Panel builders and electricians run one thick cable into a sealed outdoor enclosure. As the enclosure warms and cools, it draws moisture past its seals unless it can breathe. They don't want to drill a second hole for a breather. They need a ventilating cable gland for an M40 entry: it leads the cable through the wall, seals it, takes its pull, and lets air in and out while keeping water out.

One gland must suit the whole cable range without loose inserts. It may be mounted any way up, and rain or wash water must not collect over the breathing path. The fitter carries two adjustable spanners. The cable must be replaceable.

The maker moulds plastics and rubber. Its moulds take two side slides at most, and assembly is by hand in simple nests.

| Subject | Target or limit |
|---|---|
| Volume | 100,000 a year |
| Cable | round, 16 to 28 mm |
| Entry | 40.5 mm hole in a flat wall of 1 to 3 mm, or a tapped entry, M40 x 1.5 to EN 60423 |
| Room across | 70 mm circle on either side of the wall |
| Room along | 95 mm outside, open for the cable; 20 mm inside |
| Mass | at most 130 g |
| Tightening torque | 6 Nm |
| Cable pull | 80 N, tested to EN 62444 |
| Side push on the outer end | 250 N without breaking |
| Breathing | at least 40 litres an hour at 0.07 bar |
| Water and dust | IP67 |
| Temperature | -25 to +55 °C |
| Fire | glow wire at 960 °C |

The designer's answer:

**Cable, air and thread in one 40 mm hole**

The tightest place is the threaded stub. An M40 x 1.5 thread leaves about 38.2 mm at its root, and a 28 mm cable goes through the middle. That leaves 5.1 mm on each side for clearance, an air path and a wall. I put the air in a ring of twelve ducts around the cable. Ribs between them keep the cable out. The ducts reach 35.4 mm diameter at the stub's end, where 1.4 mm of wall remains under the thread.

At 6 Nm and a friction of 0.2, thread and nut face each take about 4.7 mm of friction arm, so the nut pulls with 6000 / 9.4 = 640 N. Over the 159 mm² of wall at the stub's end that is 4 MPa, which polyamide carries easily.

**Where the air crosses**

Air has to pass and water has to stay out, so I want a microporous membrane. The simple layout is a small patch behind each vent hole. Eight patches of 3.8 mm give only 91 mm², and 40 l/h through that asks for 735 ml/min per cm² at 0.07 bar. A flat ring around the cable uses room that the gland has anyway. Between supports at 34.2 and 42 mm diameter, less twelve ribs of 1.2 mm, it has 410 mm² free. The demand falls to 163 ml/min per cm².

The ring is PTFE on a polyamide fleece, 0.3 mm thick, with the PTFE facing the weather. The fleece heat-seals to 1.6 mm of an outer land and 2.3 mm of an inner ledge. Both are level and open to the tool, so the joint can be leak-tested before it is covered.

The body therefore has to be in two pieces. I could screw them together, but undoing the cap might then open the wrong joint. I weld them with ultrasound. The lower body has a band of 49 mm diameter, and the upper body's tongue has a 48.4 mm bore, so they overlap by 0.3 mm a side over 2 mm of height. The tightening torque puts 6000 / (306 mm² x 24.4 mm) = 0.8 MPa into that weld. A spigot guides the tongue, and its top meets a shoulder that ends the stroke.

The weld closes the outside. The membrane's inner edge needs its own seal against the upper body. A second weld would have to bottom at the same moment as the first, so I use a bought NBR O-ring, 30 x 1.8, in a groove whose roof is 1.35 mm above the membrane. It is squeezed 25%, and an error of 0.1 mm in the stroke still leaves 19%.

**Water over the membrane**

Above the membrane is a ring chamber with eight vents of 3.8 mm, four on each side. Their lower edges are 1.2 mm below the membrane's face, so with the cap up water runs off. About 0.1 ml stays in the 0.2 mm gap around the land. With the cap down, water lies on the chamber's roof, 2.6 mm away from the membrane.

Sideways, a pool can lie between two vents. With three vents a side, the outermost 18.5 mm from the middle, it would be 2.5 mm deep and touch the last 0.6 mm of the free ring. With four, the outermost are 20.25 mm from the middle. Level with the membrane's face they are open out to 20.25 + 1.77 = 22.0 mm, while the free ring ends at 21 mm. The pool is then 0.9 mm deep and ends 1 mm outside the ring. Because that opening lies in the plane of the face, the waterline on the membrane comes no further in at any other tilt.

Eight radial vents would need eight slides. I run four parallel holes out of each side instead, so two slides make them all. The same slides form the body's hexagon, the cap thread and the backs of the clamping fingers. The vents take 3.8 mm of the spanner flats' 10 mm of height, but at 6 Nm a spanner presses on a flat with only about 240 N.

**Gripping 16 to 28 mm with one seal**

I first consider a rubber bush squeezed endwise. With my seal's section, closing a 28.4 mm bore to 16 mm means shortening it by 43%, or 11.7 mm in 27.2. That is four turns of a cap rubbing on rubber. Fingers that push the rubber inward need only about 6.5 mm of cap travel, so I choose them.

There are sixteen fingers, 23 mm long, 1.4 mm thick at the root and 1.8 mm at the tip. Their slots widen from 1.2 to 2.6 mm, which lets the tips move in 6.6 mm before they meet. As a simple cantilever, the root strain at 6.5 mm is 3 x 1.4 x 6.5 / (2 x 23²) = 2.6%. But the fingers thicken to 1.9 mm over their first 14 mm and so bend mostly at the root, where I estimate 3.6%. Fingers of 15 mm would see 6% even in the simple sum, too much for polyamide that must spring back.

The seal is EPDM of 45 Shore A, with a wall of 5.4 mm at the finger tips. Rubber keeps its volume: if none escaped endwise, 4.0 mm of finger movement would close the bore to 16 mm. Some does escape, and the remaining stroke is there for that. A lip at the foot is pressed into a groove, so the seal behind the rubber doesn't depend on cable size.

The cap has a 45 x 3 trapezoidal thread. Its lead angle is about 1.2 degrees against a friction angle of 11, so it stays put. Inside, a crowned ramp meets the tips. It rises at 31 degrees to the level where large cables clamp and at 52 degrees where small ones do, which turns more of the cap's pull into grip on small cables. Without a cable, the closed tips land on a small stop face, and the cap's foot is still 8 mm above the body's hexagon.

**Sealing to the wall**

A soft ring alone would let the fitter squeeze it without limit. I put a shoulder of 42.6 mm diameter and 3.4 mm height inside an EPDM ring 4.5 mm thick. When the shoulder seats, the ring is squeezed 24% and any further torque clamps plastic to the wall. In a tapped entry the whole body turns and drags the ring round, so I make its section 4.25 mm wide, nearly as wide as it is tall, to resist rolling.

The stub has 15.8 mm of thread below the shoulder. A 3 mm wall and the 12.5 mm locknut use 15.5 of that, so the nut is always fully engaged.

**Making and assembling**

At 100,000 a year, the two bodies, cap and locknut are injection moulded in PA6 V0. Cap and locknut need unscrewing cores. In the lower body, upper and lower cores shut against each other on a 4 degree cone and so open twelve windows from the ducts to the room under the membrane. The locknut is cored into pockets to keep its walls even. Both rubber parts are moulded, and the membrane is die-cut from roll.

The upper body stands in a nest, fingers down, and takes the O-ring. The lower body, with its tested membrane, is welded on. Wall seal and locknut follow. Then the gland is turned over for the cable seal and cap.

**Check against the brief**

- Volume: the methods suit it, and every moulding needs two slides or fewer. Whether hand assembly keeps pace with 100,000 a year has still to be worked out from its times.
- Cable size: 28 mm met, with 28.4 mm at the narrowest place. Sealing on 16 mm is to be tested: the bore shrinks by 44% and may crease.
- Entry: met for the hole and 1 to 3 mm walls. In a tapped entry, a wet wall seal at worst tolerances may tip; to be tested.
- Room across: met, 60.5 mm over the locknut's corners and 56 mm outside.
- Room along: met, 84 mm outside with the cap loose and 15.2 mm inside a 1 mm wall.
- Mass: met, 117 g.
- Torque: met in the stub and the weld, by the stresses above. To be tested on the fingers: I estimate that the turning cap adds up to 1% of strain at their edges, on top of the 3.6% from bending. If the roots tear, the fingers must be made longer; 11 mm of the room outside is still free.
- Cable pull: to be tested. I estimate 130 N on a 16 mm cable, but only just over 80 N if the cap's thread runs rough.
- Side push: 250 N at 84 mm is 21 Nm. Under the shoulder, the stub sees 14 MPa in bending plus 4 from the nut, and the weld about 5 MPa in shear, so neither should break; to be tested, since thread notches add to this. The nut's 640 N, less about 390 N that the squeezed seal pushes back, holds down only 250 N x 21.3 mm = 5 Nm, so the shoulder lifts on one side during such a push. I don't claim tightness at that moment.
- Breathing: to be tested with the chosen membrane.
- No water over the breathing path, any way up: not shown yet. By the vents' levels, at any tilt a pool ends at least 1 mm outside the free ring. Drops that cling in the vents could hold it higher, so water poured over a printed sample at all tilts must prove them before the slides are cut. If water stays on the ring, the vents must be wider.
- Tools and service: met for the spanners and for a new cable of the same size. Cap, body and locknut have hexagons of 49, 50 and 54 mm, and the cap unscrews to free the cable. Changing to a thicker cable is open, as told below.
- IP67, temperature, glow wire: to be tested.

One point needs a decision and one trade-off remains. Fingers closed on small cables keep some set, so they won't open fully for a large cable later. Either longer fingers must cure that, or the buyer must say whether a thicker cable may call for a new gland. And the membrane is sealed in: a clogged gland is replaced whole.

design.py (build123d, millimetres) builds the pieces and their assembly, and ends with product, the parts list, where each made piece names the folder of its shop programs. Its other words: bodies: what moves as one, the first standing still; joins: how the copies of a body hold; joints: a tree, each at 0 in the pose drawn; stops: copies that meet at the end of a range; followers: pushed along until they touch; order: each copy with the way it comes from, and how far; show: about six seconds of the product at work; stands: false if it is held, hung or bolted down; mounted: what a wall, door or bench holds; comes_out: pulls right out; bends: pressed aside as the other moves; part_of: the larger machine; limbs: a latch, tab or flap that bends as part of its piece; yearly: how many are made in a year; spec: the ratings, loads, sizes and flows of such a product; tools: tool points with their payload.

FILE: design.py
"""Ventilating cable gland M40 x 1.5 for cables of 16 to 28 mm."""
from math import asin, degrees, pi, radians, sin, tan

from build123d import *


DRAFT = 0.6
SLOPE = tan(radians(DRAFT))
EDGE_R, LEAD_IN, THREAD_LEAD, PLAY = 0.5, 0.8, 0.4, 0.2
CABLE_MIN, CABLE_MAX = 16, 28
BORE_D = 28.5
RIB = 1.2

# Wall seal, 45 Shore A: two thirds of the locknut's torque bring the body down on its stop shoulder
WALL_SEAL_D, WALL_SEAL_T = 50.5, 4.5
WALL_SEAL_BORE = 42  # stretched onto the stop shoulder; wide enough to stay upright when the body is screwed in

# Collar, seam and vents
COLLAR_D, COLLAR_H, SEAM = 56, 7, 2
VENT_D, VENT_Z, VENT_SPACING, VENT_EDGE = 3.8, 10, 13.5, 0.4
FACE_Z = 9.3  # the membrane's face; the vents reach below it and further out than its free ring, so that water runs off

# Membrane: PTFE face up, water entry over 1 bar; its polyamide fleece is heat-sealed to the lower body at both edges
MEMBRANE_D, MEMBRANE_BORE, MEMBRANE_T = 45.2, 29.5, 0.3
ORING_D, ORING_CORD = 30, 1.8  # seals the membrane's wet face to the upper body
ORING_SEAT_BORE, ORING_SEAT_D, ORING_SEAT_H = 30.4, 35.2, 1.35

# Lower body; the stub is M40 x 1.5 to EN 60423, for a 40.5 hole
STUB_D, STUB_PITCH = 40, 1.5
STOP_D, STOP_H = 42.6, 3.4  # this shoulder seats on the wall when the wall seal is squeezed by a quarter
STUB_L = 19.6
SPIGOT_D, SPIGOT_TOP = 48, 13.5  # its top ends the welding stroke
WELD_D, WELD_H, FLASH_TRAP = 49, 2, 0.5  # shear band: it melts into the tongue
LAND_D, LAND_Z = 45.6, COLLAR_H + SEAM + FACE_Z - MEMBRANE_T  # carries the membrane's outer edge
LEDGE_D, LEDGE_T = 34.2, 1.6  # carries its inner edge and the O-ring
ROOM_D, ROOM_FLOOR_D, FLOOR = 42, 38, 2.5  # air room under the membrane
DUCTS, DUCT_D = 12, 35.4
WINDOW_H, SHUT_OFF = 3.5, 4  # from the ducts into the air room; the cores shut on a cone of this angle
WINDOW_FOOT_D = DUCT_D - 2 * SLOPE * STUB_L
WINDOW_TOP_D = WINDOW_FOOT_D - 2 * WINDOW_H * tan(radians(SHUT_OFF))

# Upper body
SKIRT_H, SKIRT_FALL = 6.5, 0.6
BODY_AF, BODY_HEX_TOP, BODY_CHAMFER = 50, 17, 0.4
THREAD_D, THREAD_PITCH = 45, 3  # shallow trapezoidal cap thread
THREAD_ROOT_D, GROOVE_ROOT, GROOVE_MOUTH = 43, 1, 2.1
THREAD_TOP = 39.7
HALF_TURNS = 9  # inside the cap the same thread runs on, drawn plain like its mate
TONGUE_D, TONGUE_L = 52, SEAM + COLLAR_H - FLOOR - FLASH_TRAP  # welded into the collar's groove
SHOULDER_Z = SPIGOT_TOP - COLLAR_H - SEAM
SLEEVE_D, SLEEVE_Z = 37, FACE_Z + 2 * PLAY  # its end stays clear of the membrane
CHAMBER_D, ROOF_Z = LAND_D + 2 * PLAY, 14.8  # vent chamber round the sleeve
SEAT_D, SEAT_Z = 33, 35.5
CROWN_D, CROWN_BORE = 41.7, 38.9
FINGERS, FINGER_L = 16, 23
FINGER_D, FINGER_TAPER = 43, 14  # they thicken from the root, and so bend mostly there
SLOT_ROOT, SLOT_TIP = 1.2, 2.6  # closed, the tips are a ring wider than the cap's hole
FINGER_TOP = THREAD_TOP + FINGER_L

# Cable seal, 45 Shore A; it is thickest at the finger tips, where the stroke is greatest
SEAL_D, SEAL_BORE, SEAL_H = CROWN_BORE - PLAY, CABLE_MAX + 2 * PLAY, FINGER_TOP - SEAT_Z
SEAL_FOOT_BORE, SEAL_BAND = 30, 7
LIP_H, LIP_LEAD, LIP_SQUEEZE = 4, 1.2, 0.6

# Cap nut
CAP_AF, CAP_CORNER_D, CAP_H = 49, 54.5, 40
CAP_HEX_H, DOME_Z = 26, 28.5
DOME_D, DOME_TOP_D = 48.5, 39
CAP_HOLE_D, CAP_HOLE_R = SEAL_BORE, 0.7
CAP_HOLE_Z = 37
CAP_THREAD_L, CAP_BORE = 26, THREAD_ROOT_D + PLAY
RAMP_Z, RAMP_R = 31, 25  # crowned ramp: flat where large cables clamp, steep where small ones do
RAMP_END_D = 29.6  # it ends at a stop face for the closed finger tips
FLUTES, FLUTE_PITCH, FLUTE_GROUPS_APART = 5, 1.5, 15.6
FLUTE_R, FLUTE_DEPTH, FLUTE_Z, FLUTE_RUN_OUT = 0.5, 0.4, 2.5, 1.5

# Locknut
NUT_AF, NUT_CORNER_D, NUT_H, NUT_CHAMFER = 54, 60.5, 12.5, 1.7
NUT_WALL, NUT_HUB_D = 2.4, 45
NUT_POCKETS, NUT_POCKET_H = 12, 10.3

# Places in the assembly
COLLAR_Z, CAP_Z = 27.5, 68
UPPER_Z = COLLAR_Z + COLLAR_H + SEAM
MEMBRANE_Z = COLLAR_Z + LAND_Z
NUT_TURN, CAP_TURN = -20, -15.5

# Travel
FINGER_BEND = degrees(asin(SLOT_TIP / (2 * sin(pi / FINGERS) * FINGER_L)))  # until the tips meet
CAP_TRAVEL = 6.5  # tight on the smallest cable, the tips at the stop face; bowed fingers take half a millimetre more
NUT_TRAVEL = COLLAR_Z - WALL_SEAL_T - NUT_H  # with no wall between


def half_section(*corners):
    """An outline in a plane through Z, from (diameter, height) corners."""
    with BuildSketch(Plane.XZ) as outline:
        Polygon(*[(d / 2, z) for d, z in corners], align=None)
    return outline.sketch


def drafted(d, start, end):
    """The two corners of a wall that narrows from diameter d at one height to the other."""
    return (d, start), (d - 2 * SLOPE * abs(end - start), end)


def hexagon(across_flats):
    with BuildSketch() as outline:
        RegularPolygon(across_flats / 2, 6, major_radius=False)
    return outline.sketch


def sectors(inner_d, outer_d, z):
    """The gaps between the lower body's ribs."""
    with BuildSketch(Plane.XY.offset(z)) as gaps:
        Circle(outer_d / 2)
        Circle(inner_d / 2, mode=Mode.SUBTRACT)
        with PolarLocations(outer_d / 2, DUCTS, start_angle=180 / DUCTS):
            Rectangle(outer_d, RIB, mode=Mode.SUBTRACT)
    return gaps.sketch


def rims(builder, d):
    """The round edges of diameter d."""
    return builder.edges().filter_by(GeomType.CIRCLE).filter_by(lambda e: abs(2 * e.radius - d) < 0.01)


def air_ducts():
    """The ways beside the cable, between the ribs that centre it."""
    ring_bore, top = WINDOW_TOP_D - 2 * LEDGE_T, LAND_Z - LEDGE_T
    with BuildPart() as ducts:
        extrude(sectors(CABLE_MIN, STUB_D, -STUB_L), STUB_L + LAND_Z, taper=DRAFT)
        revolve(half_section(
            (0, -STUB_L), (DUCT_D, -STUB_L), (WINDOW_FOOT_D, 0), (WINDOW_TOP_D, WINDOW_H),
            *drafted(ring_bore, WINDOW_H, top), (0, top)), Axis.Z, mode=Mode.INTERSECT)
    return ducts.part


def air_pockets():
    """The room under the membrane, between the ribs that support it."""
    with BuildPart() as pockets:
        extrude(sectors(BORE_D, LAND_D, -LAND_Z), LAND_Z, taper=DRAFT)
        mirror(about=Plane.XY, mode=Mode.REPLACE)
        revolve(half_section(
            (LEDGE_D, LAND_Z), (WINDOW_TOP_D, WINDOW_H), (WINDOW_FOOT_D, 0), (ROOM_FLOOR_D, 0),
            *drafted(ROOM_D, LAND_Z, FLOOR)[::-1]), Axis.Z, mode=Mode.INTERSECT)
    return pockets.part


def nut_pockets():
    """The coring that keeps the locknut's walls even."""
    with BuildPart() as pockets:
        with BuildSketch():
            add(hexagon(NUT_AF - 2 * NUT_WALL))
            Circle(NUT_HUB_D / 2, mode=Mode.SUBTRACT)
            with PolarLocations(NUT_AF / 2, NUT_POCKETS):
                Rectangle(NUT_AF / 2, RIB, mode=Mode.SUBTRACT)
        extrude(amount=NUT_POCKET_H, taper=DRAFT)
        fillet(pockets.edges().group_by(Axis.Z)[-1].sort_by(SortBy.LENGTH)[-2 * NUT_POCKETS:], EDGE_R)
    return pockets.part


def thread_groove():
    """Half a turn of the cap thread's groove."""
    outline = half_section((THREAD_ROOT_D, -GROOVE_ROOT / 2), (THREAD_D + PLAY, -GROOVE_MOUTH / 2),
                           (THREAD_D + PLAY, GROOVE_MOUTH / 2), (THREAD_ROOT_D, GROOVE_ROOT / 2))
    with BuildPart() as groove:
        with BuildLine():
            Helix(THREAD_PITCH, THREAD_PITCH / 2, THREAD_D / 2)
        sweep(outline, is_frenet=True)
    return groove.part


def make_lower_body():
    weld_top = FLOOR + FLASH_TRAP + WELD_H
    with BuildPart() as body:
        revolve(half_section(
            (STUB_D - 2 * LEAD_IN, -STUB_L), (STUB_D, THREAD_LEAD - STUB_L), (STUB_D, -STOP_H),  # stub
            (STOP_D, -STOP_H), (STOP_D, 0), (COLLAR_D, 0), (COLLAR_D, COLLAR_H),  # stop shoulder, collar
            *drafted(TONGUE_D + 2 * PLAY, COLLAR_H, FLOOR), (WELD_D + PLAY / 2, FLOOR), (WELD_D, weld_top),  # groove, weld band
            *drafted(SPIGOT_D, weld_top + EDGE_R, SPIGOT_TOP), *drafted(LAND_D, SPIGOT_TOP, LAND_Z),  # spigot, land
            *drafted(BORE_D + 2 * SLOPE * (STUB_L + LAND_Z), -STUB_L, LAND_Z)[::-1]), Axis.Z)
        fillet([*rims(body, COLLAR_D), rims(body, STOP_D).sort_by(Axis.Z)[-1], *rims(body, BORE_D)], EDGE_R)
        add(air_ducts(), mode=Mode.SUBTRACT)
        add(air_pockets(), mode=Mode.SUBTRACT)
    return body.part


def make_upper_body():
    def crown_bore(z):
        return CROWN_BORE + 2 * SLOPE * (z - THREAD_TOP), z

    groove_top = FACE_Z + ORING_SEAT_H
    with BuildPart() as body:
        revolve(half_section(
            (BORE_D, SLEEVE_Z), (ORING_SEAT_BORE, SLEEVE_Z), (ORING_SEAT_BORE, groove_top),  # sleeve
            (ORING_SEAT_D, groove_top), (ORING_SEAT_D, SLEEVE_Z),  # O-ring groove
            *drafted(SLEEVE_D, ROOF_Z, SLEEVE_Z)[::-1], *drafted(CHAMBER_D, SHOULDER_Z, ROOF_Z)[::-1],  # vent chamber
            *drafted(SPIGOT_D + 2 * PLAY, -TONGUE_L, SHOULDER_Z)[::-1], *drafted(TONGUE_D, 0, -TONGUE_L)[::-1],  # tongue
            (COLLAR_D, 0), (COLLAR_D, BODY_HEX_TOP - BODY_CHAMFER), (THREAD_D, BODY_HEX_TOP),  # skirt, hexagon
            (THREAD_D, THREAD_TOP - THREAD_LEAD), (CROWN_D, THREAD_TOP),  # cap thread
            (FINGER_D, THREAD_TOP + FINGER_TAPER), (FINGER_D, FINGER_TOP), crown_bore(FINGER_TOP),  # crown
            crown_bore(BODY_HEX_TOP), (SEAT_D + 2 * SLOPE * (SEAT_Z - BODY_HEX_TOP), BODY_HEX_TOP),  # lip groove
            (SEAT_D, SEAT_Z), (BORE_D + 2 * SLOPE * (SEAT_Z - SLEEVE_Z), SEAT_Z)), Axis.Z)  # seat
        levels = body.faces().filter_by(Plane.XY).group_by(Axis.Z)
        fillet([*levels.group(ROOF_Z).edges(), *levels.group(BODY_HEX_TOP).edges(), *rims(body, SEAT_D), *rims(body, CROWN_D),
                rims(body, COLLAR_D).sort_by(Axis.Z)[0], rims(body, FINGER_D).sort_by(Axis.Z)[-1]], EDGE_R)
        # Spanner flats, over ledges that fall outward
        with BuildSketch(*[Plane.YZ.rotated((0, 0, 60 * k)) for k in range(6)]):
            Polygon((BODY_AF / 2, SKIRT_H), (COLLAR_D / 2 + PLAY, SKIRT_H - SKIRT_FALL),
                    (COLLAR_D / 2 + PLAY, BODY_HEX_TOP), (BODY_AF / 2, BODY_HEX_TOP), align=None)
        extrude(amount=COLLAR_D / 4, both=True, mode=Mode.SUBTRACT)
        # Four parallel vents on each side, through the outer wall only
        with BuildPart(mode=Mode.SUBTRACT):
            with BuildSketch(Plane.XZ), Locations((0, VENT_Z)), GridLocations(VENT_SPACING, 0, 4, 1):
                Circle(VENT_D / 2)
            extrude(amount=COLLAR_D / 2, both=True)
            Cylinder(SLEEVE_D / 2 + PLAY, 2 * BODY_HEX_TOP, mode=Mode.SUBTRACT)
        spanner_flats = body.faces().filter_by(GeomType.PLANE).filter_by(lambda f: abs(f.normal_at().Z) < 0.01)
        fillet([edge for flat in spanner_flats for edge in flat.inner_wires().edges()], VENT_EDGE)
        # Round-ended slots between the fingers
        slot_end = THREAD_TOP + SLOT_ROOT / 2
        with BuildSketch(*[Plane.YZ.rotated((0, 0, (k + 0.5) * 360 / FINGERS)) for k in range(FINGERS)]):
            with BuildLine():
                sides = Polyline((SLOT_ROOT / 2, slot_end), (SLOT_TIP / 2, FINGER_TOP),
                                 (-SLOT_TIP / 2, FINGER_TOP), (-SLOT_ROOT / 2, slot_end))
                ThreePointArc(sides @ 1, (0, THREAD_TOP), sides @ 0)
            make_face()
        extrude(amount=THREAD_D / 2, mode=Mode.SUBTRACT)
        # Cap thread; it runs out on the hexagon
        groove = thread_groove()
        with BuildPart(mode=Mode.SUBTRACT):
            with Locations(*[Location((0, 0, BODY_HEX_TOP + k * THREAD_PITCH / 2), 180 * (k + 1)) for k in range(HALF_TURNS)]):
                add(groove)
            split(bisect_by=Plane.XY.offset(BODY_HEX_TOP))
    return body.part


def make_cap_nut():
    with BuildPart() as flute:
        revolve(half_section((0, FLUTE_Z), (2 * FLUTE_R, FLUTE_Z + FLUTE_RUN_OUT),
                             (2 * (FLUTE_R + SLOPE * (CAP_H - FLUTE_Z)), CAP_H), (0, CAP_H)), Axis.Z)
    with BuildPart() as cap:
        with BuildSketch(Plane.XZ):
            with BuildLine():
                skirt = Polyline(
                    (CAP_BORE / 2, RAMP_Z), (THREAD_D / 2, CAP_THREAD_L),
                    (THREAD_D / 2, THREAD_LEAD), ((THREAD_D + LEAD_IN) / 2, 0), (CAP_CORNER_D / 2, 0),
                    (CAP_CORNER_D / 2 - SLOPE * CAP_HEX_H, CAP_HEX_H), (DOME_D / 2, DOME_Z))
                mouth = Polyline((DOME_TOP_D / 2, CAP_H), ((CAP_HOLE_D + PLAY) / 2, CAP_H),
                                 (CAP_HOLE_D / 2, CAP_HOLE_Z), (RAMP_END_D / 2, CAP_HOLE_Z))
                TangentArc(skirt @ 1, mouth @ 0, tangent=(-SLOPE, 1))  # dome
                RadiusArc(mouth @ 1, skirt @ 0, -RAMP_R)  # ramp
            make_face()
        revolve(axis=Axis.Z)
        fillet(rims(cap, CAP_HOLE_D + PLAY), CAP_HOLE_R)
        extrude(hexagon(CAP_AF), CAP_H, taper=DRAFT, mode=Mode.INTERSECT)
        # Grip flutes on both sides of each corner
        with PolarLocations(CAP_AF / 2 + FLUTE_R - FLUTE_DEPTH, 6, start_angle=30):
            with GridLocations(0, FLUTE_GROUPS_APART, 1, 2), GridLocations(0, FLUTE_PITCH, 1, FLUTES):
                add(flute.part, mode=Mode.SUBTRACT)
    return cap.part


def make_locknut():
    with BuildPart() as nut:
        revolve(half_section(
            (STUB_D + LEAD_IN, 0), (NUT_CORNER_D, 0), (NUT_CORNER_D - 2 * SLOPE * NUT_H, NUT_H - NUT_CHAMFER),
            (NUT_AF - 2 * EDGE_R, NUT_H), (STUB_D + LEAD_IN, NUT_H),
            (STUB_D, NUT_H - LEAD_IN / 2), (STUB_D, LEAD_IN / 2)), Axis.Z)
        extrude(hexagon(NUT_AF), NUT_H, taper=DRAFT, mode=Mode.INTERSECT)
        add(nut_pockets(), mode=Mode.SUBTRACT)
    return nut.part


def make_cable_seal():
    lip_d = SEAT_D - 2 * LIP_SQUEEZE
    with BuildPart() as seal:
        revolve(half_section(
            (SEAL_FOOT_BORE, 0), (lip_d, 0), (lip_d, LIP_LEAD - LIP_H), (SEAT_D + LEAD_IN, -LIP_H),  # seat, lip
            (SEAL_D - LEAD_IN, -LIP_H), (CROWN_BORE, LIP_LEAD - LIP_H), (CROWN_BORE, 0), (SEAL_D, LEAD_IN),
            (SEAL_D, THREAD_TOP - SEAT_Z), (SEAL_D + 2 * SLOPE * FINGER_L, SEAL_H),  # follows the fingers
            (SEAL_BORE + 2 * PLAY, SEAL_H), (SEAL_BORE, SEAL_H - PLAY), (SEAL_BORE, SEAL_H - SEAL_BAND)), Axis.Z)
    return seal.part


def make_wall_seal():
    bore_r, flat_r = WALL_SEAL_BORE / 2, (WALL_SEAL_D - WALL_SEAL_T) / 2
    with BuildPart() as seal:
        with BuildSketch(Plane.XZ):
            with BuildLine():
                flats = Polyline((flat_r, WALL_SEAL_T), (bore_r, WALL_SEAL_T), (bore_r, 0), (flat_r, 0))
                TangentArc(flats @ 1, flats @ 0, tangent=(1, 0))
            make_face()
        revolve(axis=Axis.Z)
        fillet(rims(seal, WALL_SEAL_BORE), WALL_SEAL_T - STOP_H)  # clear of the shoulder's edge
    return seal.part


def make_membrane():
    with BuildPart() as membrane:
        with BuildSketch():
            Circle(MEMBRANE_D / 2)
            Circle(MEMBRANE_BORE / 2, mode=Mode.SUBTRACT)
        extrude(amount=MEMBRANE_T)
    return membrane.part


def make_o_ring():
    with BuildPart() as ring:
        Torus((ORING_D + ORING_CORD) / 2, ORING_CORD / 2)
    return ring.part


def finger(k):
    """Finger k as a limb that bends inward about its root."""
    turn = 360 * k / FINGERS
    half = 180 / FINGERS - degrees((SLOT_ROOT - PLAY) / CROWN_D)
    rim = [Vector(d / 2, 0).rotate(Axis.Z, turn + a) for d in (CROWN_BORE - PLAY, FINGER_D + PLAY) for a in (-half, 0, half)]
    xs, ys = [p.X for p in rim], [p.Y for p in rim]
    return {"name": f"finger {k + 1}", "of": "Upper body-1", "range": [0, FINGER_BEND],
            "box": [[min(xs), min(ys), THREAD_TOP + PLAY], [max(xs), max(ys), FINGER_TOP + PLAY]],
            "at": list(Vector((CROWN_D + CROWN_BORE) / 4, 0, UPPER_Z + THREAD_TOP).rotate(Axis.Z, turn)),
            "axis": list(Vector(0, -1, 0).rotate(Axis.Z, turn))}


if __name__ == "__main__":
    assembly = Compound(children=[
        Location((0, 0, UPPER_Z)) * make_upper_body(),  # Upper body-1
        Location((0, 0, MEMBRANE_Z)) * make_membrane(),  # Membrane-1
        Location((0, 0, UPPER_Z + FACE_Z + ORING_SEAT_H / 2)) * make_o_ring(),  # O-ring-1
        Location((0, 0, COLLAR_Z)) * make_lower_body(),  # Lower body-1
        Location((0, 0, COLLAR_Z - WALL_SEAL_T)) * make_wall_seal(),  # Wall seal-1
        Location((0, 0, 0), NUT_TURN) * make_locknut(),  # Locknut-1
        Location((0, 0, UPPER_Z + SEAT_Z)) * make_cable_seal(),  # Cable seal-1
        Location((0, 0, CAP_Z), CAP_TURN) * make_cap_nut(),  # Cap nut-1
    ])

GREY = {"material": "PA6 V0", "finish": "#ccd8d6 plastic"}
UP, DOWN = [0, 0, 1], [0, 0, -1]
CAP_OFF, CAP_TIGHT = (360 * mm / THREAD_PITCH for mm in (CAP_Z - UPPER_Z - THREAD_TOP, CAP_TRAVEL))
NUT_OFF, NUT_TIGHT = (360 * mm / STUB_PITCH for mm in (COLLAR_Z - STUB_L - NUT_H, NUT_TRAVEL))
TORQUE, CABLE_PULL, SIDE_PUSH, VENT_BAR = 6, 80, 250, 0.07  # Nm, N, N, bar
DUCT_MOUTH, VENT_MOUTH = [(BORE_D + DUCT_D) / 4, 0, COLLAR_Z - STUB_L + 1], [VENT_SPACING / 2, 1 - BODY_AF / 2, UPPER_Z + VENT_Z]
UNDER_MEMBRANE, OVER_MEMBRANE = [(LEDGE_D + ROOM_D) / 4, 0, MEMBRANE_Z - 2], [(SLEEVE_D + LAND_D) / 4, 0, MEMBRANE_Z + 2]

product = {
    "name": "Ventilating cable gland M40",
    "yearly": 100000,
    "pieces": {
        "Upper body": {"folder": "upper_body", **GREY, "threads": [
            {"male": True, "d": THREAD_D, "pitch": THREAD_PITCH, "from": [0, 0, BODY_HEX_TOP], "to": [0, 0, THREAD_TOP - THREAD_LEAD]}]},
        "Lower body": {"folder": "lower_body", **GREY, "threads": [
            {"male": True, "d": STUB_D, "pitch": STUB_PITCH, "from": [0, 0, -STOP_H], "to": [0, 0, THREAD_LEAD - STUB_L]}]},
        "Cap nut": {"folder": "cap_nut", **GREY, "threads": [
            {"male": False, "d": THREAD_D, "pitch": THREAD_PITCH, "from": [0, 0, 0], "to": [0, 0, CAP_THREAD_L]}]},
        "Locknut": {"folder": "locknut", **GREY, "threads": [
            {"male": False, "d": STUB_D, "pitch": STUB_PITCH, "from": [0, 0, 0], "to": [0, 0, NUT_H]}]},
        "Cable seal": {"folder": "cable_seal", "material": "rubber EPDM", "finish": "#6f8589 rubber"},
        "Wall seal": {"folder": "wall_seal", "material": "rubber EPDM", "finish": "black rubber"},
        "Membrane": {"folder": "membrane", "material": "fabric", "finish": "dark grey fabric"},  # microporous PTFE on fleece
        "O-ring": {"bought": f"ORING {ORING_D}x{ORING_CORD}", "material": "rubber NBR"},
    },
    "bodies": {"body": ["Upper body-1", "Lower body-1"], "cap": ["Cap nut-1"], "locknut": ["Locknut-1"]},
    "joins": [["Lower body-1", "Upper body-1", "weld"],  # ultrasonic; the band is drawn unmelted
              ["Membrane-1", "Lower body-1", "weld"],  # heat-sealed to land and ledge, and leak-tested before closing
              ["Wall seal-1", "Lower body-1", "press"],  # by its own stretch
              ["Cable seal-1", "Upper body-1", "press"]],  # its lip in the ring groove
    "joints": [  # both threads lock themselves; the cable, or else the closed finger tips, stop the cap
        {"name": "cap", "type": "screw", "on": "body", "moves": "cap", "at": [0, 0, CAP_Z], "axis": DOWN,
         "pitch": THREAD_PITCH, "range": [CAP_OFF, CAP_TIGHT], "comes_out": True},
        {"name": "locknut", "type": "screw", "on": "body", "moves": "locknut", "at": [0, 0, NUT_H], "axis": UP,
         "pitch": STUB_PITCH, "range": [NUT_OFF, NUT_TIGHT], "comes_out": True},
    ],
    "stops": [{"joint": "cap", "at": CAP_TIGHT, "between": ["Cap nut-1", "finger 1"]},
              {"joint": "locknut", "at": NUT_TIGHT, "between": ["Locknut-1", "Wall seal-1"]}],  # in use the wall lies between
    "limbs": [finger(k) for k in range(FINGERS)],  # they curve over their length and keep some set
    "followers": [{"joint": f"finger {k + 1}", "between": [f"finger {k + 1}", "Cap nut-1"], "toward": -1} for k in range(FINGERS)],
    # The fingers carry the seal inward, onto the cable and clear of the cap, but it is drawn free
    "bends": [["Cable seal-1", "Cap nut-1"], *[["Cable seal-1", f"finger {k + 1}"] for k in range(FINGERS)]],
    "order": [
        {"put": ["Upper body-1"]},
        {"put": ["O-ring-1"], "from": DOWN, "travel": 20},
        {"group": "vent", "steps": [{"put": ["Lower body-1"]}, {"put": ["Membrane-1"], "from": UP, "travel": 10}]},
        {"put": ["@vent"], "from": DOWN, "travel": 20},
        {"put": ["Wall seal-1"], "from": DOWN, "travel": 25},
        {"put": ["Locknut-1"], "from": DOWN, "travel": 15},
        {"put": ["Cable seal-1"], "from": UP, "travel": 35},
        {"put": ["Cap nut-1"], "from": UP, "travel": 35},
    ],
    "show": [
        {"move": {"locknut": NUT_TIGHT}, "seconds": 2},
        {"move": {"cap": CAP_TIGHT}, "seconds": 2.5},
        {"move": {"cap": 0, "locknut": 0}, "seconds": 2},
    ],
    "stands": False,
    "mounted": ["Lower body-1"],  # the wall is clamped between wall seal and locknut
    "part_of": "electrical enclosure",
    "spec": {
        "mates": [["Lower body-1", "gland M40"]],
        "swap": {"pull": UP, "grip": "Upper body-1", "release": "locknut", "live": False, "tools": True},
        "ip": "IP67",
        "size": [None, None, CAP_Z + CAP_H],
        "grams": 117,
        "loads": [{"joint": "cap", "newton_metres": TORQUE}, {"joint": "locknut", "newton_metres": TORQUE},
                  {"on": "Cap nut-1", "newtons": CABLE_PULL, "way": UP},
                  {"on": "Cap nut-1", "newtons": SIDE_PUSH, "way": [1, 0, 0]}],
        "flows": [{"of": "air", "bar": VENT_BAR, "in": start, "out": end} for start, end in (
            (DUCT_MOUTH, UNDER_MEMBRANE), (OVER_MEMBRANE, VENT_MOUTH),
            (DUCT_MOUTH, VENT_MOUTH))],  # through the pores of the membrane, which is drawn solid
    },
}
